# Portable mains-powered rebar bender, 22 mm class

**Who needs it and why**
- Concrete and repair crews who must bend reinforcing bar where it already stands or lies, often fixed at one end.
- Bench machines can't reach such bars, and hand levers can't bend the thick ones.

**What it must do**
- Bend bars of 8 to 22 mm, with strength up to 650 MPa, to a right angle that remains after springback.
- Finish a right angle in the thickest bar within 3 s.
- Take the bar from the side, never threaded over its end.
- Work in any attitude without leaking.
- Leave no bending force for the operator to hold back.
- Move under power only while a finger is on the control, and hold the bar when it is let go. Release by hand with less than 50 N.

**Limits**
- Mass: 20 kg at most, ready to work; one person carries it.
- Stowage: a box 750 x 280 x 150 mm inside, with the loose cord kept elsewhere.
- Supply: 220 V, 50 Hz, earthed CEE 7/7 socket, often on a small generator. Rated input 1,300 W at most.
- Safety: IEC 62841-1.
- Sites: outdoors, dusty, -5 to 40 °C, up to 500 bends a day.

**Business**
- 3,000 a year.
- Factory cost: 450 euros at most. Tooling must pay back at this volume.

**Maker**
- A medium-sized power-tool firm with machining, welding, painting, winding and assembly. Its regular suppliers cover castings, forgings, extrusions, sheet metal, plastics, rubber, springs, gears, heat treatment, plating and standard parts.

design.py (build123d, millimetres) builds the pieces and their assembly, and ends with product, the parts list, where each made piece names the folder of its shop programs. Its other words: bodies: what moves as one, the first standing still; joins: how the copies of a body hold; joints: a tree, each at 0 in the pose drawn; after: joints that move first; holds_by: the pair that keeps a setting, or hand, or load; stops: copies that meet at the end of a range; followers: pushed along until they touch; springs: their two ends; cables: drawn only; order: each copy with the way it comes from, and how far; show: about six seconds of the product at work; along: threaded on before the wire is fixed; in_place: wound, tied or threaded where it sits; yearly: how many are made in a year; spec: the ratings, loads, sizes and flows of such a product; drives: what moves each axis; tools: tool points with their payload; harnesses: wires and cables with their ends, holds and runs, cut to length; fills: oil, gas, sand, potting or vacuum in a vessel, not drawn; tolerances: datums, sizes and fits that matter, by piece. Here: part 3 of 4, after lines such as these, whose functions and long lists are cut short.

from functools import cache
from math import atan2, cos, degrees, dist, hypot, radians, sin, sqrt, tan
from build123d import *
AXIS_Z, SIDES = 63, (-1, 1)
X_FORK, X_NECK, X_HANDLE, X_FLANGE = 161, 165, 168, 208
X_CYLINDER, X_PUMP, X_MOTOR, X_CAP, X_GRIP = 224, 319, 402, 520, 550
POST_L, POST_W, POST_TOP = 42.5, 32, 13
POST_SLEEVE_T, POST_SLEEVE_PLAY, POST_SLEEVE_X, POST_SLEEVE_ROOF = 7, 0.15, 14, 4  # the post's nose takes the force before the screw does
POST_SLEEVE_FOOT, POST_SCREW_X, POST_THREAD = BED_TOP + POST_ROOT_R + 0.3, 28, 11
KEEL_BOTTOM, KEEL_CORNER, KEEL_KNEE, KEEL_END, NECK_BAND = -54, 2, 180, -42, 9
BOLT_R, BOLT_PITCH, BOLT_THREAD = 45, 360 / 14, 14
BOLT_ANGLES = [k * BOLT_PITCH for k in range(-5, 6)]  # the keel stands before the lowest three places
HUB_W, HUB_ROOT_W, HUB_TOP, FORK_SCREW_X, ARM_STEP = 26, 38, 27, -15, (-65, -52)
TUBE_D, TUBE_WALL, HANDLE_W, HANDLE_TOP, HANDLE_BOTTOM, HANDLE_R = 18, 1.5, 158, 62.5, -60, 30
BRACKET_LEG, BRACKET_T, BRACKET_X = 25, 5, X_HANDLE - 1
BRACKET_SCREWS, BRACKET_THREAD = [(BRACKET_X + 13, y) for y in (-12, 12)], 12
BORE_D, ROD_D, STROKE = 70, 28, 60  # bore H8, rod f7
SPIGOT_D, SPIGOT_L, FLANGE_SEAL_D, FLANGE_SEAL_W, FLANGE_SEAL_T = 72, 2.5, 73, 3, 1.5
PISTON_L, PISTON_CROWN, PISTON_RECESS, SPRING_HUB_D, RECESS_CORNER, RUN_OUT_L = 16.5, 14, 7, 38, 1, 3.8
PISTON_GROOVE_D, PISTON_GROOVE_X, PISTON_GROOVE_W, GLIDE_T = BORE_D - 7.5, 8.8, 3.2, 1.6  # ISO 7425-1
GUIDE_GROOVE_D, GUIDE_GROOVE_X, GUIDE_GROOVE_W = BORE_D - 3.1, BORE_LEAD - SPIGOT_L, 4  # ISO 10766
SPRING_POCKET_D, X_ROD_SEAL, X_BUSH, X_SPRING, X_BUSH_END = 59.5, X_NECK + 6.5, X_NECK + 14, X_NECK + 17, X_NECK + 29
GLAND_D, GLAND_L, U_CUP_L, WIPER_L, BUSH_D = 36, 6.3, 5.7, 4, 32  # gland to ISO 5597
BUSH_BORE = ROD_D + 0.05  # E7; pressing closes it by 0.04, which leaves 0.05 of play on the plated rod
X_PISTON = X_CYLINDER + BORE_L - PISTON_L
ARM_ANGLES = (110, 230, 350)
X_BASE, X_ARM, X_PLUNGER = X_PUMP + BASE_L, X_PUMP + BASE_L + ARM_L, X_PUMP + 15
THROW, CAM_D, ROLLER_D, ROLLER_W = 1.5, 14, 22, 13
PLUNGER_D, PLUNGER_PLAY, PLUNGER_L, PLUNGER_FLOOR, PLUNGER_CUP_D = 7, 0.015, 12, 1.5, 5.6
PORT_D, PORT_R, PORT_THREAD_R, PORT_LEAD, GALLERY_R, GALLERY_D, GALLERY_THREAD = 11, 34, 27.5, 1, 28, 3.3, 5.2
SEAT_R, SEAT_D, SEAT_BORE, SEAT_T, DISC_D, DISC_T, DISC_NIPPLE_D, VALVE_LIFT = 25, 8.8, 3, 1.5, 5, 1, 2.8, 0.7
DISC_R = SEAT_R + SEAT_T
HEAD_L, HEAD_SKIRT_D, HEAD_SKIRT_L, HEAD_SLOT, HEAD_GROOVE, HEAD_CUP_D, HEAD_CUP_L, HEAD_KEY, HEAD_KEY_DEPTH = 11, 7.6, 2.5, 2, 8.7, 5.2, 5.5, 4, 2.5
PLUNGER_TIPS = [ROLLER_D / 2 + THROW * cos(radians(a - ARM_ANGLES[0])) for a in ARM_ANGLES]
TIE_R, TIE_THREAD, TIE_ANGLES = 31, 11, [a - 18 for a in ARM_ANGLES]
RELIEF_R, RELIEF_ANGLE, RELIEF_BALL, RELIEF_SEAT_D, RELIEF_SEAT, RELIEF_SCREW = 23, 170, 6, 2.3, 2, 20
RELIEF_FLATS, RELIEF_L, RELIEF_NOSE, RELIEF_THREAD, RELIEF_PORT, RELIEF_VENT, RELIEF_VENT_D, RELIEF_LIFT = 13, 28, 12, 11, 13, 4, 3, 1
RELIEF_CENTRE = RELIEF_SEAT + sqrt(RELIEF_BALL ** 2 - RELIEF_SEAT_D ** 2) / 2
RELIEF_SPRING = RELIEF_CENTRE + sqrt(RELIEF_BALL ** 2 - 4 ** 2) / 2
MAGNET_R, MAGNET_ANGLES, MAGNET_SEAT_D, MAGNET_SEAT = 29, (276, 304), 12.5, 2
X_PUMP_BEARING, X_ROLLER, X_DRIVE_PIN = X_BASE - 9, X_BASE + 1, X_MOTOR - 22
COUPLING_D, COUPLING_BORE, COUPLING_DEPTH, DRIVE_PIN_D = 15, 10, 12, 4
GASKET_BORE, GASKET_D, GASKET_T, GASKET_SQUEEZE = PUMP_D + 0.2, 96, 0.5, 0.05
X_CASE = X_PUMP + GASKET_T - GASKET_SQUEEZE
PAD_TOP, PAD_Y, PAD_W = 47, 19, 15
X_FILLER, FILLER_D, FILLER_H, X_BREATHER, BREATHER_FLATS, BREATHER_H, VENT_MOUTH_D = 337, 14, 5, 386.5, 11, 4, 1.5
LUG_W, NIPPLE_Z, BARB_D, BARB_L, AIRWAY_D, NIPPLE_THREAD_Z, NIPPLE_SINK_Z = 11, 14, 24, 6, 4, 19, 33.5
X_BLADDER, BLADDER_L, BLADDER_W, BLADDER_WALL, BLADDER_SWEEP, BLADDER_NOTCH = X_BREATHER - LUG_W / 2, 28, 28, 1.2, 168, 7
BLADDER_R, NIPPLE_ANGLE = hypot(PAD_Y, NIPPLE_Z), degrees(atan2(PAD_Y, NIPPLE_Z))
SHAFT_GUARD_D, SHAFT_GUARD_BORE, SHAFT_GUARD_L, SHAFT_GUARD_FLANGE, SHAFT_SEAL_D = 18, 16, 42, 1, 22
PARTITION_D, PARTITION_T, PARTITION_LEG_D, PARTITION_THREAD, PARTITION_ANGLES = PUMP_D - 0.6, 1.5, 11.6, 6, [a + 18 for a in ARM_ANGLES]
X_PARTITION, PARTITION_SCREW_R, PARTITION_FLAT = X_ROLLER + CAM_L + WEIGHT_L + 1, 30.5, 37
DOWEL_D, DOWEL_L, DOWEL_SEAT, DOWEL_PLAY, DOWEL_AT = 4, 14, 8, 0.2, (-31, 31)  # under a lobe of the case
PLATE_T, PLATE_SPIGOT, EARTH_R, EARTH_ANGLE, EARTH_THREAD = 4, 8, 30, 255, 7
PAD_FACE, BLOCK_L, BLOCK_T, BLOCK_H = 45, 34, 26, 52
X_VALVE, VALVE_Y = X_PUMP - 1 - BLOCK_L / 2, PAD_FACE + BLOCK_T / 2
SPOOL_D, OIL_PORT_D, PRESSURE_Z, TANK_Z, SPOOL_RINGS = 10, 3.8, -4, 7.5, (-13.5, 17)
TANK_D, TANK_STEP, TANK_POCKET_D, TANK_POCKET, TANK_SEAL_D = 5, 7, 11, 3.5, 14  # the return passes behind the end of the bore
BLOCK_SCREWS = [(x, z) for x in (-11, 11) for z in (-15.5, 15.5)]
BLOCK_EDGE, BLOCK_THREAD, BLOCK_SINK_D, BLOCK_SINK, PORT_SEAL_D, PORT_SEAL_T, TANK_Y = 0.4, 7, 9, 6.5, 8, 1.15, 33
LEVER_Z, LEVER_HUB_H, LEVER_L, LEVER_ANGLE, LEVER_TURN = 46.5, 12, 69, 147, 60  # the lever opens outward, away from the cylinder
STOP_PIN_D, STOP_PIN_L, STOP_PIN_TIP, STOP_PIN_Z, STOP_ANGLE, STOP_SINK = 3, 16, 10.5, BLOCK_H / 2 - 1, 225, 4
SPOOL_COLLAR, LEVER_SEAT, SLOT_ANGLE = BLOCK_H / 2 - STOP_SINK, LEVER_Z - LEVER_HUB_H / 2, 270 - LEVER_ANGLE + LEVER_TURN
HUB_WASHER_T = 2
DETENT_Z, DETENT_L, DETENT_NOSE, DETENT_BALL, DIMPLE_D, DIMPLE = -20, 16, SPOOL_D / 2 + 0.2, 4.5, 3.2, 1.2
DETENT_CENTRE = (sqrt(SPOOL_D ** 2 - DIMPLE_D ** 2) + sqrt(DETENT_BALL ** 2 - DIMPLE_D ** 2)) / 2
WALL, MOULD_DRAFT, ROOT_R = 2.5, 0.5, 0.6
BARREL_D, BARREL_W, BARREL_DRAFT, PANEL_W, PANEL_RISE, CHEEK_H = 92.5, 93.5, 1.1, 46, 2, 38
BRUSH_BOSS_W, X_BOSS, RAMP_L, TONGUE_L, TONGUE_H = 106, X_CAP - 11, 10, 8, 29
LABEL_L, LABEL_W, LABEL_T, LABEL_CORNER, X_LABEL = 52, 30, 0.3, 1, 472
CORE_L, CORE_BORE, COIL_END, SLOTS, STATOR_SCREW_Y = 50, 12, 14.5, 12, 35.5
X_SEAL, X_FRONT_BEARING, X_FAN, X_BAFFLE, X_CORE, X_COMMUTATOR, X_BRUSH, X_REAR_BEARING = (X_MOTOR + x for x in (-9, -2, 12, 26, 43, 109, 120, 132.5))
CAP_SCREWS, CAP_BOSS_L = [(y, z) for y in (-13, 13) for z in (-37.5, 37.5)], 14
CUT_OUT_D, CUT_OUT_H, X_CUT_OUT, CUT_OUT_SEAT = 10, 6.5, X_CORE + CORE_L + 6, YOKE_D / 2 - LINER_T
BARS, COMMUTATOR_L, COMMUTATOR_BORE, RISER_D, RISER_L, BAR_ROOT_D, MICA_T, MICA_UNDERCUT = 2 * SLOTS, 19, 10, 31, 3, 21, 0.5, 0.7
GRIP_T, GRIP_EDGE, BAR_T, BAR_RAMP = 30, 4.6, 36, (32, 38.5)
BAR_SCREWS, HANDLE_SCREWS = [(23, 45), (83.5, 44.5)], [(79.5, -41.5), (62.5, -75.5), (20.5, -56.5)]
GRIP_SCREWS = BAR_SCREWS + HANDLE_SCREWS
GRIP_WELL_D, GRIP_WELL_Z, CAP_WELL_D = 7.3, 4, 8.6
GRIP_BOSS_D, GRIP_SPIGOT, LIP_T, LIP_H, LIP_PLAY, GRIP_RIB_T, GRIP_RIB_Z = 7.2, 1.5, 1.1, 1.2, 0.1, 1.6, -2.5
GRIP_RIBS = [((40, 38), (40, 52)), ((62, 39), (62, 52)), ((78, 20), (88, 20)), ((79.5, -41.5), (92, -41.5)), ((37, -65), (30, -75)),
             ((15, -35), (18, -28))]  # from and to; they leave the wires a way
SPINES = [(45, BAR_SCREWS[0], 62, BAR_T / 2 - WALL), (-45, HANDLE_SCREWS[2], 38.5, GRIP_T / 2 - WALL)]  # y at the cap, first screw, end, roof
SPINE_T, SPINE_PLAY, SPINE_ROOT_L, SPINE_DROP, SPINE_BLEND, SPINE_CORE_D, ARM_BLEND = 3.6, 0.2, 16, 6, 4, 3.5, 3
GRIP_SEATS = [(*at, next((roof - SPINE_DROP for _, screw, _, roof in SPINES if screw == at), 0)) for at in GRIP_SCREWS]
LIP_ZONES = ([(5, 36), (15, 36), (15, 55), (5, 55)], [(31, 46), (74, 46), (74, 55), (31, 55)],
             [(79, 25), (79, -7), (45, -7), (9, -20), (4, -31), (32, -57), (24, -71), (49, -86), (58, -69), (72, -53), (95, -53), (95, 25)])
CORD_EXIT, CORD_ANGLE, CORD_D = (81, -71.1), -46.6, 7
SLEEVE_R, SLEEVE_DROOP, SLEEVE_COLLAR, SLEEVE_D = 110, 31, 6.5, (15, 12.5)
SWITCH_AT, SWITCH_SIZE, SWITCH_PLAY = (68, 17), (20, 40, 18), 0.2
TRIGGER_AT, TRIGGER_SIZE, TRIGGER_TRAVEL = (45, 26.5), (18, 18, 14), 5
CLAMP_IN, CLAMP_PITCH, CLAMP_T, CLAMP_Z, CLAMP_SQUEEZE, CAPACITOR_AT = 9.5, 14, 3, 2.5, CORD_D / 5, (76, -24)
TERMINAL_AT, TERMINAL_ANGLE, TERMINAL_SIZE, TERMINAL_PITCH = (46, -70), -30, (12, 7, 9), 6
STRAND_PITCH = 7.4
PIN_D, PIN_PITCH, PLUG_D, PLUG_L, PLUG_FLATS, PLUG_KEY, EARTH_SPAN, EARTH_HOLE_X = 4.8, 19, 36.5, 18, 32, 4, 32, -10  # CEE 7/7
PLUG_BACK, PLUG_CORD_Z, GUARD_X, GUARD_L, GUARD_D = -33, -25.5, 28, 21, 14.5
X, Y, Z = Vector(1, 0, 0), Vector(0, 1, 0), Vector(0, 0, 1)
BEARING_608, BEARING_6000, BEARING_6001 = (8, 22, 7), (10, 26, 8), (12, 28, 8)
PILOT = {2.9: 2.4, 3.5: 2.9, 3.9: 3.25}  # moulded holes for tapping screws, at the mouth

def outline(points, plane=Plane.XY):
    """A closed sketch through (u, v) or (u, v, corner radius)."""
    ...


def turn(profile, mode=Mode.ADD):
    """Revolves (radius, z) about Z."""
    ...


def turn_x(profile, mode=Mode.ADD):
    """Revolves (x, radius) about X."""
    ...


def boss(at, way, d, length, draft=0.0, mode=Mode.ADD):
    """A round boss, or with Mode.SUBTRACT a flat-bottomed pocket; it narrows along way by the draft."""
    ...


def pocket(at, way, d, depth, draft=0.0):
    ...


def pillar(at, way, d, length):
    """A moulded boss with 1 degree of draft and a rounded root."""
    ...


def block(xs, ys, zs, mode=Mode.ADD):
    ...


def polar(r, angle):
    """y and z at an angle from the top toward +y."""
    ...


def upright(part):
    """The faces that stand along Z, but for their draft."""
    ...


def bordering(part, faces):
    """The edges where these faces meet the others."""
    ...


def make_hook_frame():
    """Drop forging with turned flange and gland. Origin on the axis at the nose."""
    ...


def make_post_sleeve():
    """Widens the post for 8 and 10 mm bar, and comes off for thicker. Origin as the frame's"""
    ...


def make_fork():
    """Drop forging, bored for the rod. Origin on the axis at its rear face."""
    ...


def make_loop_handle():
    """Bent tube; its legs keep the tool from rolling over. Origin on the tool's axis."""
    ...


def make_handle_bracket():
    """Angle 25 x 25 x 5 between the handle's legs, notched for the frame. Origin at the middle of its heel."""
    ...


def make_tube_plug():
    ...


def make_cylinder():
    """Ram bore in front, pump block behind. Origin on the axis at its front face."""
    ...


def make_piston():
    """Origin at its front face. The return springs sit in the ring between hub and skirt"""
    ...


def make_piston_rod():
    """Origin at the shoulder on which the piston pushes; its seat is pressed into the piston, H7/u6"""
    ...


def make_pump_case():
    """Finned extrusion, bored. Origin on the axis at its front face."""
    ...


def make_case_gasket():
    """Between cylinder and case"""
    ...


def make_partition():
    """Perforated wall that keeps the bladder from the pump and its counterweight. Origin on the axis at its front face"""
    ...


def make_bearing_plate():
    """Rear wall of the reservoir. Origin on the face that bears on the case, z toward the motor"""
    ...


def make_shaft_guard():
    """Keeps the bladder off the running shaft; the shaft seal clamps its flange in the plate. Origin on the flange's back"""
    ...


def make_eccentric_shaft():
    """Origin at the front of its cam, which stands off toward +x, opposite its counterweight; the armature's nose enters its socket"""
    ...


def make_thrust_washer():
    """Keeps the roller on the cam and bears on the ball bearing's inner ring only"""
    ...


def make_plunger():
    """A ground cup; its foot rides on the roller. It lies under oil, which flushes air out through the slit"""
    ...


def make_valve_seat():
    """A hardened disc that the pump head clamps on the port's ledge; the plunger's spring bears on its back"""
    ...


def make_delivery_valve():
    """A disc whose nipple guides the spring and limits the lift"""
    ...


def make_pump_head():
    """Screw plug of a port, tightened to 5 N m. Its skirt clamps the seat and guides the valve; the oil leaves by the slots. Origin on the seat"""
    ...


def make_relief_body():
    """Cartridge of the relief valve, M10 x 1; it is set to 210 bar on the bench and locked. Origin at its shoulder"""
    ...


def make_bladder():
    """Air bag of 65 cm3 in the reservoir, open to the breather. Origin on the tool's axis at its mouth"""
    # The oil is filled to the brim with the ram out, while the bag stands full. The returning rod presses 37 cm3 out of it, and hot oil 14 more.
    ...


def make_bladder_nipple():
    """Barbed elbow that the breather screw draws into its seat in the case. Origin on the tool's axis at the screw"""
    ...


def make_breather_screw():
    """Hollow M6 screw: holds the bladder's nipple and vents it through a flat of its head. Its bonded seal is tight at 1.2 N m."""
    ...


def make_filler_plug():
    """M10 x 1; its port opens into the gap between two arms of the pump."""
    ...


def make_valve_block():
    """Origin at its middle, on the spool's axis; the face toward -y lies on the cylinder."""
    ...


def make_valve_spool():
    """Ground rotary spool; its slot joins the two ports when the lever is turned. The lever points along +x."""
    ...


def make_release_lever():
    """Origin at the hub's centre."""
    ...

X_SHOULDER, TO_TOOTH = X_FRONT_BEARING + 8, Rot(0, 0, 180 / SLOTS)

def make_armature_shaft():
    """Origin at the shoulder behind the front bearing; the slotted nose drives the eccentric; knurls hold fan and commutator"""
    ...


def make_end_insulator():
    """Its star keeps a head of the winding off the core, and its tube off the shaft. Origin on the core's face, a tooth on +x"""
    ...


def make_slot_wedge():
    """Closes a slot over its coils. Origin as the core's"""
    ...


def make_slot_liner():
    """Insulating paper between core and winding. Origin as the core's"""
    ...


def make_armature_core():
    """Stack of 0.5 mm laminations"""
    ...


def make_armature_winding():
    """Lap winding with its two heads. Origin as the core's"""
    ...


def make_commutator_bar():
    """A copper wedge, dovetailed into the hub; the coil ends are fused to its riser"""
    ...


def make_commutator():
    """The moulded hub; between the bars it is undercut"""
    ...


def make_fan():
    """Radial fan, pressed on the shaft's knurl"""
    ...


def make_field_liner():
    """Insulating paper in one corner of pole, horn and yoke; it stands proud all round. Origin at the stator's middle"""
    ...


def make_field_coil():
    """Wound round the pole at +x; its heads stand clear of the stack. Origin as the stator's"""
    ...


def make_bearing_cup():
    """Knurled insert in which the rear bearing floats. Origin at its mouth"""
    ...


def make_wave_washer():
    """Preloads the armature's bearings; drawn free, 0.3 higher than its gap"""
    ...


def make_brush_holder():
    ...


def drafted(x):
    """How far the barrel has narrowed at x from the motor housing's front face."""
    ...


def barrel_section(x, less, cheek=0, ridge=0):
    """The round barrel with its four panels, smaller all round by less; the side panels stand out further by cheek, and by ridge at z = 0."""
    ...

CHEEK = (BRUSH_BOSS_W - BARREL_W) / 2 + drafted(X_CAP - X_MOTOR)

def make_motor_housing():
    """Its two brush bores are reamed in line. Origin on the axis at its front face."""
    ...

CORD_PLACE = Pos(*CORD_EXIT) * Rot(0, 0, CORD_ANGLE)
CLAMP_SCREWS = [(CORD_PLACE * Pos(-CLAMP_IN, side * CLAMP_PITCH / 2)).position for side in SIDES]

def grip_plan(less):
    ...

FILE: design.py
@cache
def grip_body(less):
    """The solid half grip below its parting, smaller all round by less; its far arm is a thicker bar."""
    flat, bar, (foot, crest) = less - GRIP_T / 2, less - BAR_T / 2, (y + less / 4 for y in BAR_RAMP)
    with BuildPart() as body:
        with BuildSketch():
            add(grip_plan(less))
        extrude(amount=bar - 1, taper=1)
        extrude(outline([(-100, flat), (foot, flat, 6 + less), (crest, bar, 6 - less), (100, bar), (0, -100)], Plane.YZ), 100, both=True, mode=Mode.SUBTRACT)
        fillet([e for e in bordering(body, upright(body)) if e.center().X > 0 and e.center().Z < -1], GRIP_EDGE - less)
    return body.part


def grip_lip(play):
    """The stretches of the lip on the grip's rim; with play, those of the rebate in the cover"""
    zones = [outline(zone) for zone in LIP_ZONES]
    with BuildSketch() as lip:
        add(zones)
        if play:
            offset(amount=3 * play)
        add(grip_plan(WALL - LIP_T - play), mode=Mode.INTERSECT)
        add(grip_plan(WALL + play), mode=Mode.SUBTRACT)
    return lip.sketch


def grip_windows():
    """The trigger's window and the sleeve's hole."""
    (tx, ty), (tl, tw, th) = TRIGGER_AT, TRIGGER_SIZE
    with BuildPart() as windows:
        with BuildSketch():
            with Locations((tx + tl / 4, ty)):
                Rectangle(tl / 2, tw + 1.4)
        extrude(amount=th / 2 + 0.3, taper=3)
        mirror(about=Plane.XY)
        boss((CORD_PLACE * Pos(-4, 0)).position, CORD_PLACE.x_axis.direction, 13, 6)
    return windows.part


def switch_room():
    """Its corner reaches into the wall behind the first finger's scallop"""
    with BuildPart() as room:
        with Locations(SWITCH_AT):
            Box(*(size + SWITCH_PLAY for size in SWITCH_SIZE))
    return room.part


@cache
def grip_shell():
    """What both halves of the grip share: the wall, its ribs, the switch's cradle, the trigger's window and the sleeve's hole."""
    (sx, sy), (sl, sw, sh) = SWITCH_AT, (size + SWITCH_PLAY for size in SWITCH_SIZE)
    inside = grip_body(WALL / 2)
    with BuildPart() as cradle:
        with BuildSketch(Plane.XY.offset(-BAR_T / 2)):
            with Locations((sx, sy - 7), (sx, sy + 14)):
                Rectangle(sl + 4, 1.8)
            with Locations((sx, sy)):
                Rectangle(1.8, sw + 4)
        extrude(amount=(BAR_T - sh) / 2 + 1.6, taper=1)
        with BuildSketch(Plane.XY.offset(-BAR_T / 2)):
            for start, end in GRIP_RIBS:
                with Locations(Plane(start, x_dir=Vector(end) - Vector(start))):
                    Rectangle(dist(start, end), GRIP_RIB_T, align=(Align.MIN, Align.CENTER))
        extrude(amount=BAR_T / 2 + GRIP_RIB_Z, taper=0.6)
        add(inside, mode=Mode.INTERSECT)
    with BuildPart() as shell:
        add(grip_body(0))
        add(grip_body(WALL), mode=Mode.SUBTRACT)
        add(cradle.part)
        add(switch_room(), mode=Mode.SUBTRACT)
        add(grip_windows(), mode=Mode.SUBTRACT)
        block((-10, -1), (-70, 70), (-GRIP_T, GRIP_T), Mode.SUBTRACT)
    return shell.part


@cache
def cap_body(less):
    """The solid rear cap, smaller by less. Outside, its back and cheeks have draft from the parting at z = 0."""
    front, narrowed, lean = X_CAP - X_GRIP, drafted(X_CAP - X_MOTOR) + less, 0 if less else tan(radians(MOULD_DRAFT + 0.1))
    with BuildPart() as cap:
        loft([barrel_section(x, narrowed + draft, CHEEK, lean * CHEEK_H / 2) for x, draft in ((front, 0), (1, 0.6))], ruled=True)
        extrude(outline([(-less, 0), (-less - 50 * lean, 50), (2, 50), (2, -50), (-less - 50 * lean, -50)], Plane.XZ), 60, both=True, mode=Mode.SUBTRACT)
        fillet([e for e in cap.edges() if e.bounding_box().min.X > -less - 1 and e.length < 2 * CHEEK_H], 2 - less / 2)
    return cap.part


def cap_windows():
    """The air slots and the wires' window in the cap's back"""
    with BuildPart() as windows:
        with BuildSketch(Plane.YZ.offset(-WALL)):
            with GridLocations(6, 44, 9, 2):
                SlotOverall(11, 3, rotation=90)
            with Locations((-34, -2.5)):
                RectangleRounded(13, 13, 4)
        extrude(amount=WALL + 1)
    return windows.part


def grip_webs():
    """Webs that tie the screw bosses to a wall that stands close by"""
    wall = grip_plan(WALL).outer_wire()
    with BuildPart() as webs:
        for at in (*map(Vector, GRIP_SCREWS), *CLAMP_SCREWS):
            gap = wall.closest_points(at)[0] - at
            if 3.8 < gap.length < 6:
                with BuildSketch(Plane(at - Z * BAR_T / 2, x_dir=gap)):
                    Rectangle(gap.length + 1, 5, align=(Align.MIN, Align.CENTER))
                extrude(amount=BAR_T / 2, taper=1)
        with BuildSketch(Plane(Vector(GRIP_SCREWS[1]) - Z * BAR_T / 2)):  # in the heel's corner
            with Locations((3.5, 1.5)):
                Rectangle(7, 7)
        extrude(amount=BAR_T / 2, taper=1)
        add(grip_body(WALL / 2), mode=Mode.INTERSECT)
    return webs.part


def grip_spines(play=0):
    """In each arm a spine stands on the cap's back over the grip's whole depth, and the cover is screwed onto its crest; with play, its room"""
    with BuildPart() as spines:
        for y, screw, tail, roof in SPINES:
            top = roof + play - 0.3
            with BuildPart():
                with BuildSketch(Plane((0, y, -roof - 1), x_dir=(screw[0], screw[1] - y, 0))):
                    Rectangle(3 * tail, SPINE_T + 2 * play)
                extrude(amount=2 * roof + 1, taper=0.6)
                extrude(outline([(-1, -roof - 1), (-1, top), (play - 0.1, top), (play, top - SPINE_BLEND, SPINE_BLEND),
                                 (screw[0] - 7, top - SPINE_DROP), (screw[0] + 4, top - SPINE_DROP, 5), (tail, 3 - roof), (tail, -roof - 1)], Plane.XZ),
                        BRUSH_BOSS_W, both=True, mode=Mode.INTERSECT)
    return spines.part


def arm_blends():
    """The fillets between the lower arms and the flat of the cap's back"""
    with BuildPart() as blends:
        extrude(outline([(-1.5, 0), (-0.1, 0), (-0.45, -GRIP_T), (-1.5, -GRIP_T)], Plane.XZ), 70, both=True)
        add(grip_body(0))
        fillet([e for e in blends.edges() if -0.5 < e.bounding_box().min.X and e.bounding_box().max.X < 0 and abs(e.center().Y) < 60
                and 1 - GRIP_T < e.center().Z < -1], ARM_BLEND)
        extrude(barrel_section(-1, drafted(X_CAP - X_MOTOR) + 2.2, CHEEK), 3 * ARM_BLEND, dir=X, mode=Mode.INTERSECT)
        add(grip_body(WALL / 2), mode=Mode.SUBTRACT)
    return blends.part


def cap_ribs():
    """They carry the spines on into the cap's cheeks"""
    with BuildPart() as ribs:
        with BuildSketch(Plane.YZ.offset(-1)):
            with Locations(*[(y, 0) for y, *_ in SPINES]):
                Rectangle(WALL, BARREL_W)
        extrude(amount=1 - SPINE_ROOT_L, taper=1)
        add(cap_body(WALL / 2), mode=Mode.INTERSECT)
    return ribs.part


def make_grip():
    """Rear cap and lower half of the D-grip in one moulding. Origin on the axis at the cap's rear face."""
    front, wide, floor, seat = X_CAP - X_GRIP, BRUSH_BOSS_W / 2, WALL - GRIP_T / 2, CLAMP_Z - CLAMP_SQUEEZE
    with BuildPart() as grip:
        add(cap_body(0))
        add(cap_body(WALL), mode=Mode.SUBTRACT)
        with BuildSketch(Plane.ZY.offset(-front)):  # tongues over the brush caps
            with GridLocations(0, 2 * wide - WALL, 1, 2):
                Rectangle(TONGUE_H - 0.5, WALL - 0.2)
        extrude(amount=TONGUE_L - 0.2, taper=1)
        add([grip_shell(), grip_webs(), grip_spines(), cap_ribs(), arm_blends()])
        # Screw wells in the cap; bosses and cord saddle in the grip
        wells = [Vector(0, y, z) for y, z in CAP_SCREWS]
        boss([at - X for at in wells], -X, 12.5, -front - CAP_BOSS_L - 1, 1)
        pocket(wells, -X, CAP_WELL_D, -front - CAP_BOSS_L - WALL, 1)
        pocket(wells, -X, 4.3, -front)
        add(cap_windows(), mode=Mode.SUBTRACT)
        for x, y, z in GRIP_SEATS:  # each boss's end centres the cover; the tall ones on the spines are cored from below
            foot = WALL - BAR_T / 2 if (x, y) in BAR_SCREWS else floor
            high = z + GRIP_SPIGOT - foot
            if z:
                boss((x, y, z + GRIP_SPIGOT), -Z, GRIP_BOSS_D, high + 0.5, -MOULD_DRAFT)
                pocket((x, y, foot - WALL), Z, SPINE_CORE_D, z, 1)
            else:
                pillar((x, y, foot), Z, GRIP_BOSS_D + 2 * high * tan(radians(1)), high)
            pocket((x, y, z + GRIP_SPIGOT), -Z, PILOT[3.5], GRIP_SPIGOT - foot + 0.5, MOULD_DRAFT)
        with BuildSketch(Plane(CORD_PLACE * Pos(-CLAMP_IN, 0, floor))):
            with GridLocations(4, 0, 2, 1):
                Rectangle(1.6, CLAMP_PITCH)
        extrude(amount=-floor - CORD_D / 2, taper=1)
        pillar([at + Z * floor for at in CLAMP_SCREWS], Z, 6.5, seat - floor)
        pocket([at + Z * seat for at in CLAMP_SCREWS], -Z, PILOT[2.9], seat - floor, MOULD_DRAFT)
        extrude(grip_lip(0), LIP_H)
    return grip.part


def make_grip_cover():
    """Upper half of the D-grip, with five sunk screws. Origin as the grip's."""
    inside = grip_body(WALL / 2).mirror(Plane.XY)
    with BuildPart() as bosses:
        for x, y, z in GRIP_SEATS:
            boss((x, y, BAR_T / 2), -Z, 10.6, BAR_T / 2 - z, MOULD_DRAFT)
        add(inside, mode=Mode.INTERSECT)
    with BuildPart() as cover:
        extrude(outline([(-1, 0), (WALL, 0), (WALL + 0.5, GRIP_T), (-1, GRIP_T)], Plane.XZ), 70, both=True)  # end walls of the arms
        add(grip_body(0).mirror(Plane.XY), mode=Mode.INTERSECT)
        add([grip_shell().mirror(Plane.XY), bosses.part])
        extrude(outline([(-2, 0), (0.15, 0), (0.45, GRIP_T), (-2, GRIP_T)], Plane.XZ), 70, both=True, mode=Mode.SUBTRACT)
        add(grip_spines(SPINE_PLAY), mode=Mode.SUBTRACT)
        for x, y, z in GRIP_SEATS:
            pocket((x, y, BAR_T / 2), -Z, GRIP_WELL_D, BAR_T / 2 - GRIP_WELL_Z - z, MOULD_DRAFT)
            pocket((x, y, z + GRIP_SPIGOT), -Z, GRIP_BOSS_D + 2 * LIP_PLAY, z + GRIP_SPIGOT, -1)
        pocket(GRIP_SEATS, Z, 3.9, 5)
        extrude(grip_lip(LIP_PLAY), LIP_H + 2 * LIP_PLAY, mode=Mode.SUBTRACT)
    return cover.part


def make_cord_clamp():
    """Moulded bar that two screws draw onto the cord; it squeezes the jacket by a fifth against the grip's two ribs"""
    with BuildPart() as clamp:
        with BuildSketch():
            SlotCenterToCenter(CLAMP_PITCH, 6.5)
            with GridLocations(CLAMP_PITCH, 0, 2, 1):
                Circle(1.6, mode=Mode.SUBTRACT)
        extrude(amount=CLAMP_T, taper=1)
        with BuildSketch(Plane.XY.offset(CLAMP_T)):
            Rectangle(8, 5.6)
        extrude(amount=CORD_D / 2 - CLAMP_Z, taper=30)
        pocket((0, -4, -CLAMP_Z), Y, CORD_D, 8)
    return clamp.part


# ---------------------------------------------------------------- bought electrical parts

def make_switch_body():
    with BuildPart() as switch:
        Box(*SWITCH_SIZE)
        pocket((-SWITCH_SIZE[0] / 2, TRIGGER_AT[1] - SWITCH_AT[1], 0), X, 7.1, 8 + TRIGGER_TRAVEL)
    return switch.part


def make_trigger():
    length, wide, high = TRIGGER_SIZE
    with BuildPart() as trigger:
        extrude(outline([(length / 2 - 1, -wide / 2), (length / 2 - 1, wide / 2), (-length / 2 - 1.5, wide / 2, 3.2), (2.5 - length / 2, 0, 12),
                         (4 - length / 2, -wide / 2, 4)]), high / 2, both=True)
        fillet([e for e in trigger.edges().filter_by(Plane.XY) if e.center().X < length / 2 - 2], 2.8)
        boss((0, 0, 0), X, 7, SWITCH_AT[0] - SWITCH_SIZE[0] / 2 - TRIGGER_AT[0] + 8)
    return trigger.part


def make_cut_out():
    with BuildPart() as cut_out:
        turn([(0, 0), (CUT_OUT_D / 2, 0, 1), (CUT_OUT_D / 2, CUT_OUT_H, 1), (0, CUT_OUT_H)])
    return cut_out.part


def make_capacitor():
    with BuildPart() as capacitor:
        with BuildSketch():
            RectangleRounded(14, 18, 1)
        extrude(amount=7.5)
    return capacitor.part


def make_earth_terminal():
    """Two spring clamps on one brass bar; wires and the blade that frees them enter from above"""
    length, wide, high = TERMINAL_SIZE
    with BuildPart() as terminal:
        with BuildSketch():
            RectangleRounded(length, wide, 1)
        extrude(amount=high)
        for side in SIDES:
            pocket((side * TERMINAL_PITCH / 2, 0, high), -Z, 3, 6)
            with Locations((side * TERMINAL_PITCH / 2, wide / 2 - 1, high)):
                Box(3, 0.8, 6, mode=Mode.SUBTRACT)
    return terminal.part


def sleeve_station(share):
    """A place along the sleeve's drooping axis, from 0 at the collar to 1 at the tip."""
    return Pos(SLEEVE_COLLAR, 0, -SLEEVE_R) * Rot(0, share * SLEEVE_DROOP, 0) * Pos(0, 0, SLEEVE_R)


def make_cord_sleeve():
    """Tapered rubber bend guard; its groove sits in the grip's wall. Origin on that wall's outside."""
    bore, (root, tip) = CORD_D / 2 + 0.2, SLEEVE_D
    with BuildPart() as sleeve:
        loft([sleeve_station(k / 4) * Face(Wire.make_circle((root + (tip - root) * k / 4) / 2, Plane.YZ)) for k in range(5)])
        revolve(Face(Wire.make_circle(bore, Plane.YZ.offset(SLEEVE_COLLAR))), Axis((SLEEVE_COLLAR, 0, -SLEEVE_R), Y), SLEEVE_DROOP + 1, mode=Mode.SUBTRACT)
        turn_x([(-5.5, bore), (-5.5, 8), (-WALL - 0.2, 8), (-WALL - 0.2, 6.7), (0, 6.7), (0, 11, 0.8), (2.5, 11, 0.8), (2.5, 9), (4, 9), (4, 11, 0.8),
                (SLEEVE_COLLAR, 11, 0.8), (SLEEVE_COLLAR, bore)])
    return sleeve.part


def make_plug_earth():
    """The strip that joins the plug's two side contacts and the socket for an earth pin"""
    half = EARTH_SPAN / 2
    with BuildPart() as strip:
        extrude(outline([(-half, -1), (-half, -16, 1.4), (half, -16, 1.4), (half, -1), (half - 0.7, -1), (half - 0.7, -15.3, 0.7), (0.7 - half, -15.3, 0.7),
                         (0.7 - half, -1)], Plane.XZ), 2, both=True)
        boss((EARTH_HOLE_X, 0, -16), Z, PIN_D + 1.4, 13)
        pocket((EARTH_HOLE_X, 0, 0), -Z, PIN_D, 15.3)
    return strip.part


def make_mains_plug():
    """Angled plug, CEE 7/7. Origin on its face; the cord leaves toward +x."""
    r, flat, guard = PLUG_D / 2, PLUG_FLATS / 2, GUARD_D / 2
    dent = [(r + 1, -PLUG_L), (9.5, -PLUG_L - 3.5, 4), (10.5, PLUG_BACK, 2.5)]
    with BuildPart() as back:
        with BuildSketch(Plane.XY.offset(PLUG_BACK)):
            Circle(r)
            add(outline([(0, -flat), (GUARD_X, 3 - guard), (GUARD_X, guard - 3), (0, flat)]))
        extrude(amount=-PLUG_BACK - PLUG_L)
        extrude(outline(dent + [(-p[0], *p[1:]) for p in reversed(dent)], Plane.YZ), PLUG_D, both=True, mode=Mode.INTERSECT)
        extrude(outline([(-r - 1, -PLUG_L), (-11, -PLUG_L - 4, 10), (-2, PLUG_BACK - 0.5), (12, PLUG_BACK - 0.5), (GUARD_X, PLUG_CORD_Z - guard + 1.6),
                         (GUARD_X, PLUG_CORD_Z + guard - 2), (r - 3, -PLUG_L - 2.5, 2), (r - 3, -PLUG_L)], Plane.XZ), PLUG_D, both=True, mode=Mode.INTERSECT)
    with BuildPart() as plug:
        turn([(0, 0), (r, 0, 1), (r, -PLUG_L), (0, -PLUG_L)])
        add(back.part)
        with GridLocations(r + PLUG_KEY, PLUG_FLATS + 4, 2, 2):  # flats beside the two keys
            Box(r, 4, 2 * PLUG_L + 4, mode=Mode.SUBTRACT)
        with GridLocations(EARTH_SPAN + 4, 0, 2, 1):  # grooves of the earth contacts
            Box(4, 5, 28, mode=Mode.SUBTRACT)
        boss([(-3, side * 9.7, z) for side in SIDES for z in (-25.5, -27.3, -29.1)], X, 1.4, 17)  # ridges for the fingers
        boss((GUARD_X - 14, 0, PLUG_CORD_Z), X, GUARD_D, 14)
        boss((GUARD_X, 0, PLUG_CORD_Z), X, GUARD_D, GUARD_L, 2.5)
        with Locations((GUARD_X + GUARD_L / 2, 0, PLUG_CORD_Z)):  # slots of the bend guard
            with Locations((0, 0, -5.5), (0, 0, 5.5)):
                with GridLocations(3.3, 0, 5, 1):
                    Box(1.2, 16, 8, mode=Mode.SUBTRACT)
        boss((GUARD_X, 0, PLUG_CORD_Z), X, CORD_D + 2, GUARD_L)
        pocket([(0, side * PIN_PITCH / 2, 0) for side in SIDES], -Z, PIN_D, 10)
        pocket((EARTH_HOLE_X, 0, 0), -Z, PIN_D + 0.7, 15.3)
        add(make_plug_earth(), mode=Mode.SUBTRACT)
    return plug.part


def make_twist_tie():
    """Holds the hank of cord at its waist: three rows of strands."""
    row = sin(radians(60))
    with BuildSketch() as strands:
        Polygon(*[(y * STRAND_PITCH, z * STRAND_PITCH) for y, z in ((-0.75, -row), (1.25, -row), (1.25, 0), (0.75, row), (-0.25, row), (-0.75, 0))], align=None)
    with BuildPart() as tie:
        with BuildSketch(Plane.YZ):
            offset(strands.sketch, CORD_D / 2 + 1.6, mode=Mode.ADD)
            offset(strands.sketch, CORD_D / 2 + 0.6, mode=Mode.SUBTRACT)
        extrude(amount=0.8, both=True)
    return tie.part


def make_plug_pin():
    with BuildPart() as pin:
        turn([(0, -10), (PIN_D / 2, -10), (PIN_D / 2, 19, 2), (0, 19)])
    return pin.part


# ---------------------------------------------------------------- standard parts

def hex_socket(top, flats, depth):
    with BuildSketch(Plane.XY.offset(top)) as socket:
        RegularPolygon(flats / 2, 6, major_radius=False)
    extrude(socket.sketch, -depth, mode=Mode.SUBTRACT)


def make_cap_screw(d, length):
    """ISO 4762."""
    head, key = {5: (8.5, 4), 8: (13, 6)}[d]
    with BuildPart() as screw:
        turn([(0, -length), (d / 2 - 0.6, -length), (d / 2, 0.6 - length), (d / 2, 0), (head / 2, 0), (head / 2, 0.9 * d), (head / 2 - 0.1 * d, d), (0, d)])
        hex_socket(d, key, 0.55 * d)
    return screw.part


def make_set_screw(d, length):
    """ISO 4026."""
    with BuildPart() as screw:
        turn([(0, -length), (d / 2 - 0.5, -length), (d / 2, 0.5 - length), (d / 2, 0), (0, 0)])
        hex_socket(0, d / 2, 0.4 * length)
    return screw.part


def make_pan_screw(d, length, pointed=True):
    """Pan head with cross recess: a tapping screw, or ISO 7045."""
    tip, point, top = (0.1 * d, 0.8 * d, 0.8 * d) if pointed else (0.4 * d, 0.1 * d, 0.78 * d)
    with BuildPart() as screw:
        turn([(0, -length), (tip, -length), (d / 2, point - length), (d / 2, 0), (0.95 * d, 0), (0.95 * d, top, 0.4 * d), (0, top)])
        with BuildSketch(Plane.XY.offset(top)):
            Rectangle(d, 0.2 * d)
            Rectangle(0.2 * d, d)
        extrude(amount=-0.45 * d, mode=Mode.SUBTRACT)
    return screw.part


def make_button_screw(d, length):
    """ISO 7380."""
    head, key, top = 1.75 * d, 2 * d / 3, 0.55 * d
    with BuildPart() as screw:
        turn([(0, -length), (d / 2 - 0.6, -length), (d / 2, 0.6 - length), (d / 2, 0), (head / 2, 0), (head / 2, 0.4), (0.4 * head, 0.73 * top, 3),
              (0.2 * head, top), (0, top)])
        hex_socket(top, key, 0.32 * d)
    return screw.part


def make_detent_body():
    """Of a spring plunger M8. Origin at its nose; the spring behind its ball is left out"""
    bore = DETENT_BALL / 2 + 0.03
    with BuildPart() as body:
        turn([(bore, 0), (3.3, 0), (4, 0.7), (4, DETENT_L), (0, DETENT_L), (0, DETENT_L - 4), (bore, DETENT_L - 4)])
        block((-4, 4), (-0.6, 0.6), (DETENT_L - 1.5, DETENT_L), Mode.SUBTRACT)
    return body.part


def make_thin_nut():
    """ISO 4035 M8."""
    with BuildPart() as nut:
        with BuildSketch():
            RegularPolygon(6.5, 6, major_radius=False)
        extrude(amount=4)
        turn([(4, 0), (6.4, 0), (7.6, 0.8), (7.6, 3.2), (6.4, 4), (4, 4)], Mode.INTERSECT)
    return nut.part


def make_dome_nut():
    """DIN 1587 M6."""
    with BuildPart() as nut:
        with BuildSketch():
            RegularPolygon(5, 6, major_radius=False)
        extrude(amount=4.8)
        turn([(0, 4.8), (4.75, 4.8), (4.75, 12, 4.5), (0, 12)])
        pocket((0, 0, 0), Z, 6, 7.2)
    return nut.part

def make_ring(bore, outside, width):
    """Washers and bushes, from z = 0; also the room that a coil spring takes"""
    with BuildPart() as ring:
        with BuildSketch():
            Circle(outside / 2)
            Circle(bore / 2, mode=Mode.SUBTRACT)
        extrude(amount=width)
    return ring.part


def make_needle_bearing():
    """RNA 4900: a ribbed outer ring whose needles run on the cam."""
    needle, rib, bore = 2, 2, CAM_D + 0.02
    with BuildPart() as bearing:
        add(make_ring(bore + 0.1, ROLLER_D, ROLLER_W))
        pocket((0, 0, rib), Z, bore + 2 * needle - 0.1, ROLLER_W - 2 * rib)
        with BuildSketch(Plane.XY.offset(rib)):
            with PolarLocations((bore + needle) / 2, 18, 10):
                Circle(needle / 2)
        extrude(amount=ROLLER_W - 2 * rib)
    return bearing.part


def make_inner_ring(bore, outside, width):
    """Of a deep-groove ball bearing."""
    pitch, ball = (bore + outside) / 2, 0.3 * (outside - bore)
    with BuildPart() as ring:
        add(make_ring(bore, pitch - 0.6 * ball, width))
        with Locations((0, 0, width / 2)):
            Torus(pitch / 2, ball / 2 + 0.04, mode=Mode.SUBTRACT)
    return ring.part


def make_outer_ring(bore, outside, width):
    """With the bearing's two shields, and its row of balls as one ring"""
    pitch, ball = (bore + outside) / 2, 0.3 * (outside - bore)
    with BuildPart() as ring:
        add(make_ring(pitch - 0.6 * ball + 0.6, outside, width))
        chamfer(ring.edges().filter_by(GeomType.CIRCLE).group_by(SortBy.RADIUS)[-1], 0.3)
        pocket((0, 0, (width - ball) / 2 - 0.2), Z, pitch + 0.6 * ball, ball + 0.4)
        with Locations((0, 0, width / 2)):
            Torus(pitch / 2, ball / 2)
    return ring.part


def make_split_ring(bore, outside, width):
    """A piston's guide ring, or a lock washer pressed flat."""
    with BuildPart() as washer:
        add(make_ring(bore, outside, width))
        block((0, outside), (-0.3, 0.3), (0, width), Mode.SUBTRACT)
    return washer.part


def make_u_cup(seat, run, height):
    """A U-cup seal between the diameters of its groove and of the face it runs on; the lips point toward +z, into the oil."""
    r, w = seat / 2, (run - seat) / 2
    with BuildPart() as seal:
        turn([(r, 0), (r + w, 0), (r + 1.15 * w, 0.8 * height), (r + 0.9 * w, height), (r + 0.7 * w, height), (r + 0.5 * w, 0.35 * height, 0.3),
              (r + 0.3 * w, height), (r, height)])
    return seal.part


def make_lip_seal(shaft, outside, width):
    """A cased wiper or shaft seal; the lip points toward z = 0."""
    r, case = shaft / 2, outside / 2
    with BuildPart() as seal:
        turn([(case, 0), (case, width), (r + 0.4, width), (r + 0.2, 0.6 * width), (r - 0.4, 0.2 * width), (r + 0.3, 0.1), (r + 1.4, 0.1),
              (r + 1.6, width - 1.2, 0.4), (case - 1.2, width - 1.2, 0.4), (case - 1.2, 0)])
    return seal.part


def make_clip(groove, outside):
    """A circlip or E-clip, 1 mm thick."""
    with BuildPart() as clip:
        add(make_ring(groove, outside, 1))
        block((0, outside), (-0.3 * groove, 0.3 * groove), (0, 1), Mode.SUBTRACT)
    return clip.part


def make_o_ring(bore, cord):
    with BuildPart() as ring:
        Torus((bore + cord) / 2, cord / 2)
    return ring.part


def make_pin(d, length):
    """ISO 8734 pin, or a disc magnet."""
    with BuildPart() as pin:
        boss((0, 0, 0), Z, d, length)
        chamfer(pin.edges().filter_by(GeomType.CIRCLE), 0.25)
    return pin.part


def make_ball(d):
    with BuildPart() as ball:
        Sphere(d / 2)
    return ball.part


# ---------------------------------------------------------------- coil springs: wire, outside, active coils, free length

# The two return springs nest, and are wound to opposite hands: 490 N at home, 1120 N at full stroke
RETURN_SPRING = (5, 58, 6.5, 155)
INNER_RETURN_SPRING = (4, 46.5, 8.5, 162)
PLUNGER_SPRING = (0.8, 5.4, 9.5, 16)  # 9 to 23 N, shot peened: it keeps a plunger on the roller at the motor's idle speed
VALVE_SPRING = (0.4, 4, 4, 5.5)  # opens at 2 bar
RELIEF_COIL = (1.2, 6.4, 6, 16.5)


def coil(spring, fitted):
    return make_ring(spring[1] - 2 * spring[0], spring[1], fitted)


def make_return_spring():
    return coil(RETURN_SPRING, X_PISTON + PISTON_RECESS - X_SPRING)


def make_inner_return_spring():
    return coil(INNER_RETURN_SPRING, X_PISTON + PISTON_RECESS - X_SPRING)


def make_plunger_spring():
    return coil(PLUNGER_SPRING, SEAT_R - PLUNGER_TIPS[1] - PLUNGER_FLOOR)


def make_pressed_plunger_spring():
    """The same spring, under the plunger that stands at the top of its stroke."""
    return coil(PLUNGER_SPRING, SEAT_R - PLUNGER_TIPS[0] - PLUNGER_FLOOR)


def make_valve_spring():
    return coil(VALVE_SPRING, HEAD_CUP_L - DISC_T)


def make_relief_spring():
    return coil(RELIEF_COIL, RELIEF_SCREW - RELIEF_SPRING)


# ---------------------------------------------------------------- assembly

def station(x, y=0, z=0):
    return Pos(x, y, AXIS_Z + z)


def rearward(x, y=0, z=0):
    """The piece's z points toward the grip."""
    return station(x, y, z) * Rot(0, 90, 0)


def forward(x, y=0, z=0):
    return station(x, y, z) * Rot(0, -90, 0)


def radial(x, angle, r):
    return station(x) * Rot(-angle, 0, 0) * Pos(0, 0, r)


def on_rotor(x):
    """As rearward, with the piece's x toward the first plunger."""
    return station(x) * Rot(180 - ARM_ANGLES[0], 0, 0) * Rot(0, 90, 0)


def on_spool(z):
    return station(X_VALVE, VALVE_Y, z) * Rot(0, 0, LEVER_ANGLE)


def point(place):
    return [round(v, 2) for v in place.position]


def copies(name, count):
    return [f"{name}-{k + 1}" for k in range(count)]


UPSIDE_DOWN = Rot(180, 0, 0)
SLEEVE_PLACE = station(X_GRIP) * CORD_PLACE
PLUG_PLACE = Pos(360, -184, 21.7) * Rot(-78, 0, 0)
TIE_PLACE = Pos(578, -166, 11.6)
RELIEF_PLACE = rearward(X_BASE + 1, *polar(RELIEF_R, RELIEF_ANGLE))
DETENT_PLACE = station(X_VALVE, VALVE_Y, DETENT_Z) * Rot(-90, 0, 0)
EARTH_PLACE = station(X_MOTOR + PLATE_T, *polar(EARTH_R, EARTH_ANGLE))
BRUSH_SIDES = (90, 270)

if __name__ == "__main__":
    flange_screw, plunger, delivery_valve, pump_head = make_cap_screw(8, 30), make_plunger(), make_delivery_valve(), make_pump_head()
    field_coil, brush_holder, cap_screw, grip_screw = make_field_coil(), make_brush_holder(), make_pan_screw(3.9, 16), make_pan_screw(3.5, 16)
    slot_liner, wedge, field_liner, insulator = make_slot_liner(), make_slot_wedge(), make_field_liner(), make_end_insulator()
    commutator_bar, flange_washer, label_z = make_commutator_bar(), make_split_ring(8.1, 12.7, 2), BARREL_W / 2 - drafted(X_LABEL - X_MOTOR)
    assembly = Compound(children=[
        station(X_CYLINDER) * make_cylinder(),  # Cylinder-1
        station(0) * make_hook_frame(),  # Hook frame-1
        *[forward(X_FLANGE, *polar(BOLT_R, a)) * flange_washer for a in BOLT_ANGLES],  # Flange washer
        *[forward(X_FLANGE - 2, *polar(BOLT_R, a)) * flange_screw for a in BOLT_ANGLES],  # Flange screw
        rearward(X_CYLINDER - FLANGE_SEAL_T / 2) * make_o_ring(FLANGE_SEAL_D, 2),  # Flange O-ring-1
        rearward(X_NECK) * make_lip_seal(ROD_D, GLAND_D, WIPER_L),  # Wiper-1
        rearward(X_ROD_SEAL + 0.3) * make_u_cup(GLAND_D, ROD_D, U_CUP_L),  # Rod seal-1
        rearward(X_BUSH) * make_ring(BUSH_BORE, BUSH_D, X_BUSH_END - X_BUSH),  # Rod bush-1
        rearward(X_PISTON) * make_piston(),  # Piston-1
        rearward(X_PISTON) * make_piston_rod(),  # Piston rod-1
        rearward(X_PISTON + PISTON_GROOVE_X + PISTON_GROOVE_W / 2) * make_o_ring(PISTON_GROOVE_D - 0.5, 2.62),  # Piston O-ring-1
        rearward(X_PISTON + PISTON_GROOVE_X + 0.1) * make_ring(BORE_D - 2 * GLIDE_T, BORE_D + 0.04, PISTON_GROOVE_W - 0.2),  # Piston seal-1
        rearward(X_PISTON + GUIDE_GROOVE_X + 0.05) * make_split_ring(GUIDE_GROOVE_D, BORE_D - 0.06, GUIDE_GROOVE_W - 0.1),  # Guide ring-1
        rearward(X_SPRING) * make_return_spring(),  # Return spring-1
        rearward(X_SPRING) * make_inner_return_spring(),  # Inner return spring-1
        station(X_FORK) * make_fork(),  # Fork-1
        station(X_FORK + FORK_SCREW_X, 0, HUB_TOP) * make_split_ring(5.1, 8.8, 1.6),  # Fork washer-1
        station(X_FORK + FORK_SCREW_X, 0, HUB_TOP + 1.6) * make_cap_screw(5, 30),  # Fork screw-1
        station(0) * make_post_sleeve(),  # Post sleeve-1
        station(POST_SCREW_X, 0, POST_TOP + POST_SLEEVE_ROOF) * make_split_ring(5.1, 8.8, 1.6),  # Post washer-1
        station(POST_SCREW_X, 0, POST_TOP + POST_SLEEVE_ROOF + 1.6) * make_cap_screw(5, 12),  # Post screw-1
        station(X_HANDLE) * make_loop_handle(),  # Loop handle-1
        station(BRACKET_X, 0, KEEL_BOTTOM - BRACKET_T) * make_handle_bracket(),  # Handle bracket-1
        *[station(x, y, KEEL_BOTTOM - BRACKET_T) * UPSIDE_DOWN * make_button_screw(6, 12) for x, y in BRACKET_SCREWS],  # Handle screw
        *[station(X_HANDLE, side * HANDLE_W / 2, HANDLE_BOTTOM) * make_tube_plug() for side in SIDES],  # Tube plug

        on_rotor(X_ROLLER) * make_eccentric_shaft(),  # Eccentric shaft-1
        on_rotor(X_DRIVE_PIN) * Pos(0, 7, 0) * Rot(90, 0, 0) * make_pin(DRIVE_PIN_D, 14),  # Drive pin-1
        on_rotor(X_ROLLER + 0.2) * Pos(THROW, 0, 0) * make_needle_bearing(),  # Needle bearing-1
        on_rotor(X_ROLLER - 2) * make_thrust_washer(),  # Thrust washer-1
        on_rotor(X_PUMP_BEARING) * make_inner_ring(*BEARING_6000),  # Pump bearing inner ring-1
        rearward(X_PUMP_BEARING) * make_outer_ring(*BEARING_6000),  # Pump bearing outer ring-1
        on_rotor(X_PUMP_BEARING - 1) * make_clip(9.6, 13.5),  # Circlip-1
        *[radial(X_PLUNGER, a, r) * plunger for a, r in zip(ARM_ANGLES, PLUNGER_TIPS)],  # Plunger
        radial(X_PLUNGER, ARM_ANGLES[0], PLUNGER_TIPS[0] + PLUNGER_FLOOR) * make_pressed_plunger_spring(),  # Pressed plunger spring-1
        *[radial(X_PLUNGER, a, PLUNGER_TIPS[1] + PLUNGER_FLOOR) * make_plunger_spring() for a in ARM_ANGLES[1:]],  # Plunger spring
        *[radial(X_PLUNGER, a, SEAT_R) * make_valve_seat() for a in ARM_ANGLES],  # Valve seat
        *[radial(X_PLUNGER, a, DISC_R) * delivery_valve for a in ARM_ANGLES],  # Delivery valve
        *[radial(X_PLUNGER, a, DISC_R + DISC_T) * make_valve_spring() for a in ARM_ANGLES],  # Valve spring
        *[radial(X_PLUNGER, a, DISC_R) * pump_head for a in ARM_ANGLES],  # Pump head
        *[radial(X_PLUNGER, a, DISC_R + HEAD_GROOVE) * make_o_ring(8.5, 1.5) for a in ARM_ANGLES],  # Head O-ring
        *[rearward(X_ARM, *polar(GALLERY_R, a)) * make_set_screw(4, 4) for a in ARM_ANGLES],  # Gallery plug
        *[rearward(X_BASE - MAGNET_SEAT, *polar(MAGNET_R, a)) * make_pin(12, 5) for a in MAGNET_ANGLES],  # Magnet
        RELIEF_PLACE * make_relief_body(),  # Relief body-1
        RELIEF_PLACE * Pos(0, 0, -1) * make_ring(10.2, 13.5, 1),  # Relief washer-1
        RELIEF_PLACE * Pos(0, 0, RELIEF_CENTRE) * make_ball(RELIEF_BALL),  # Relief ball-1
        RELIEF_PLACE * Pos(0, 0, RELIEF_SPRING) * make_relief_spring(),  # Relief spring-1
        RELIEF_PLACE * Pos(0, 0, RELIEF_SCREW + 12) * make_set_screw(8, 12),  # Relief screw-1
        RELIEF_PLACE * Pos(0, 0, RELIEF_L) * make_thin_nut(),  # Relief lock nut-1

        rearward(X_PUMP - GASKET_SQUEEZE / 2) * make_case_gasket(),  # Case gasket-1
        rearward(X_PUMP - DOWEL_SEAT, *DOWEL_AT) * make_pin(DOWEL_D, DOWEL_L),  # Case dowel-1
        station(X_PARTITION) * make_partition(),  # Partition-1
        *[rearward(X_ARM + PARTITION_T, *polar(PARTITION_SCREW_R, a)) * make_pan_screw(4, 6, pointed=False) for a in PARTITION_ANGLES],  # Partition screw
        station(X_CASE) * make_pump_case(),  # Pump case-1
        station(X_BREATHER) * make_bladder_nipple(),  # Bladder nipple-1
        forward(X_BLADDER) * Rot(0, 0, NIPPLE_ANGLE) * make_bladder(),  # Bladder-1
        forward(X_BLADDER, PAD_Y, NIPPLE_Z) * make_ring(BARB_D + 2 * BLADDER_WALL - 0.2, BARB_D + 2 * BLADDER_WALL + 1, 4),  # Bladder clamp-1
        station(X_BREATHER, PAD_Y, PAD_TOP + 1) * make_breather_screw(),  # Breather screw-1
        station(X_FILLER, PAD_Y, PAD_TOP + 1) * make_filler_plug(),  # Filler plug-1
        station(X_BREATHER, PAD_Y, PAD_TOP) * make_ring(6.2, 10, 1),  # Breather washer-1
        station(X_FILLER, PAD_Y, PAD_TOP) * make_ring(10.2, 13.5, 1),  # Plug washer-1
        rearward(X_MOTOR) * make_bearing_plate(),  # Bearing plate-1
        rearward(X_MOTOR - 4.15) * make_o_ring(72.5, 2),  # Plate O-ring-1
        forward(X_SEAL) * make_shaft_guard(),  # Shaft guard-1
        rearward(X_SEAL) * make_lip_seal(12, SHAFT_SEAL_D, 6),  # Shaft seal-1
        *[rearward(X_MOTOR + PLATE_T, *polar(TIE_R, a)) * make_ring(5.2, 9, 1) for a in TIE_ANGLES],  # Tie washer
        *[rearward(X_MOTOR + PLATE_T + 1, *polar(TIE_R, a)) * make_cap_screw(5, 70) for a in TIE_ANGLES],  # Tie screw
        rearward(X_MOTOR + PLATE_T, *polar(EARTH_R, EARTH_ANGLE)) * make_ring(4.3, 8, 0.8),  # Earth washer-1
        rearward(X_MOTOR + PLATE_T + 0.8, *polar(EARTH_R, EARTH_ANGLE)) * make_pan_screw(4, 6, pointed=False),  # Earth screw-1

        station(X_VALVE, VALVE_Y) * make_valve_block(),  # Valve block-1
        *[station(X_VALVE + x, PAD_FACE + BLOCK_T - BLOCK_SINK, z) * Rot(-90, 0, 0) * make_cap_screw(5, 25) for x, z in BLOCK_SCREWS],  # Block screw
        station(X_VALVE, PAD_FACE + 0.55, PRESSURE_Z) * Rot(90, 0, 0) * make_o_ring(5, 1.5),  # Port O-ring-1
        station(X_VALVE + TANK_STEP / 2, PAD_FACE + 0.55, TANK_Z) * Rot(90, 0, 0) * make_o_ring(TANK_POCKET_D, 1.5),  # Tank O-ring-1
        on_spool(0) * make_valve_spool(),  # Valve spool-1
        *[on_spool(z) * make_o_ring(7.5, 1.5) for z in SPOOL_RINGS],  # Spool O-ring
        on_spool(STOP_PIN_Z) * Rot(0, 0, STOP_ANGLE - LEVER_ANGLE) * Pos(STOP_PIN_TIP, 0, 0) * Rot(0, -90, 0) * make_pin(STOP_PIN_D, STOP_PIN_L),  # Stop pin-1
        on_spool(-BLOCK_H / 2 - 1.12) * make_clip(8, 16),  # Spool clip-1
        DETENT_PLACE * Pos(0, 0, DETENT_NOSE) * make_detent_body(),  # Detent-1
        DETENT_PLACE * Pos(0, 0, DETENT_CENTRE) * make_ball(DETENT_BALL),  # Detent ball-1
        DETENT_PLACE * Pos(0, 0, BLOCK_T / 2) * make_thin_nut(),  # Detent lock nut-1
        on_spool(LEVER_SEAT - HUB_WASHER_T) * make_split_ring(8.1, 12.7, HUB_WASHER_T),  # Hub washer-1
        on_spool(LEVER_Z) * make_release_lever(),  # Release lever-1
        on_spool(LEVER_Z + LEVER_HUB_H / 2) * make_split_ring(6.1, 11.8, 1.6),  # Lever washer-1
        on_spool(LEVER_Z + LEVER_HUB_H / 2 + 1.6) * make_dome_nut(),  # Dome nut-1

        on_rotor(X_SHOULDER) * make_armature_shaft(),  # Armature shaft-1
        on_rotor(X_CORE) * make_armature_core(),  # Armature core-1
        *[on_rotor(X_CORE) * Rot(0, 0, 360 * k / SLOTS) * slot_liner for k in range(SLOTS)],  # Slot liner
        *[on_rotor(X_CORE) * Rot(0, 0, 360 * k / SLOTS) * wedge for k in range(SLOTS)],  # Slot wedge
        *[place * TO_TOOTH * insulator for place in (on_rotor(X_CORE) * UPSIDE_DOWN, on_rotor(X_CORE + CORE_L))],  # End insulator
        on_rotor(X_CORE) * make_armature_winding(),  # Armature winding-1
        on_rotor(X_COMMUTATOR) * make_commutator(),  # Commutator-1
        *[on_rotor(X_COMMUTATOR) * Rot(0, 0, 360 * k / BARS) * commutator_bar for k in range(BARS)],  # Commutator bar
        on_rotor(X_FAN) * make_fan(),  # Fan-1
        on_rotor(X_FRONT_BEARING) * make_inner_ring(*BEARING_6001),  # Front bearing inner ring-1
        rearward(X_FRONT_BEARING) * make_outer_ring(*BEARING_6001),  # Front bearing outer ring-1
        on_rotor(X_REAR_BEARING) * make_inner_ring(*BEARING_608),  # Rear bearing inner ring-1
        rearward(X_REAR_BEARING) * make_outer_ring(*BEARING_608),  # Rear bearing outer ring-1
        rearward(X_REAR_BEARING) * make_bearing_cup(),  # Bearing cup-1
        rearward(X_REAR_BEARING + 7) * make_wave_washer(),  # Wave washer-1
        station(X_MOTOR) * make_motor_housing(),  # Motor housing-1
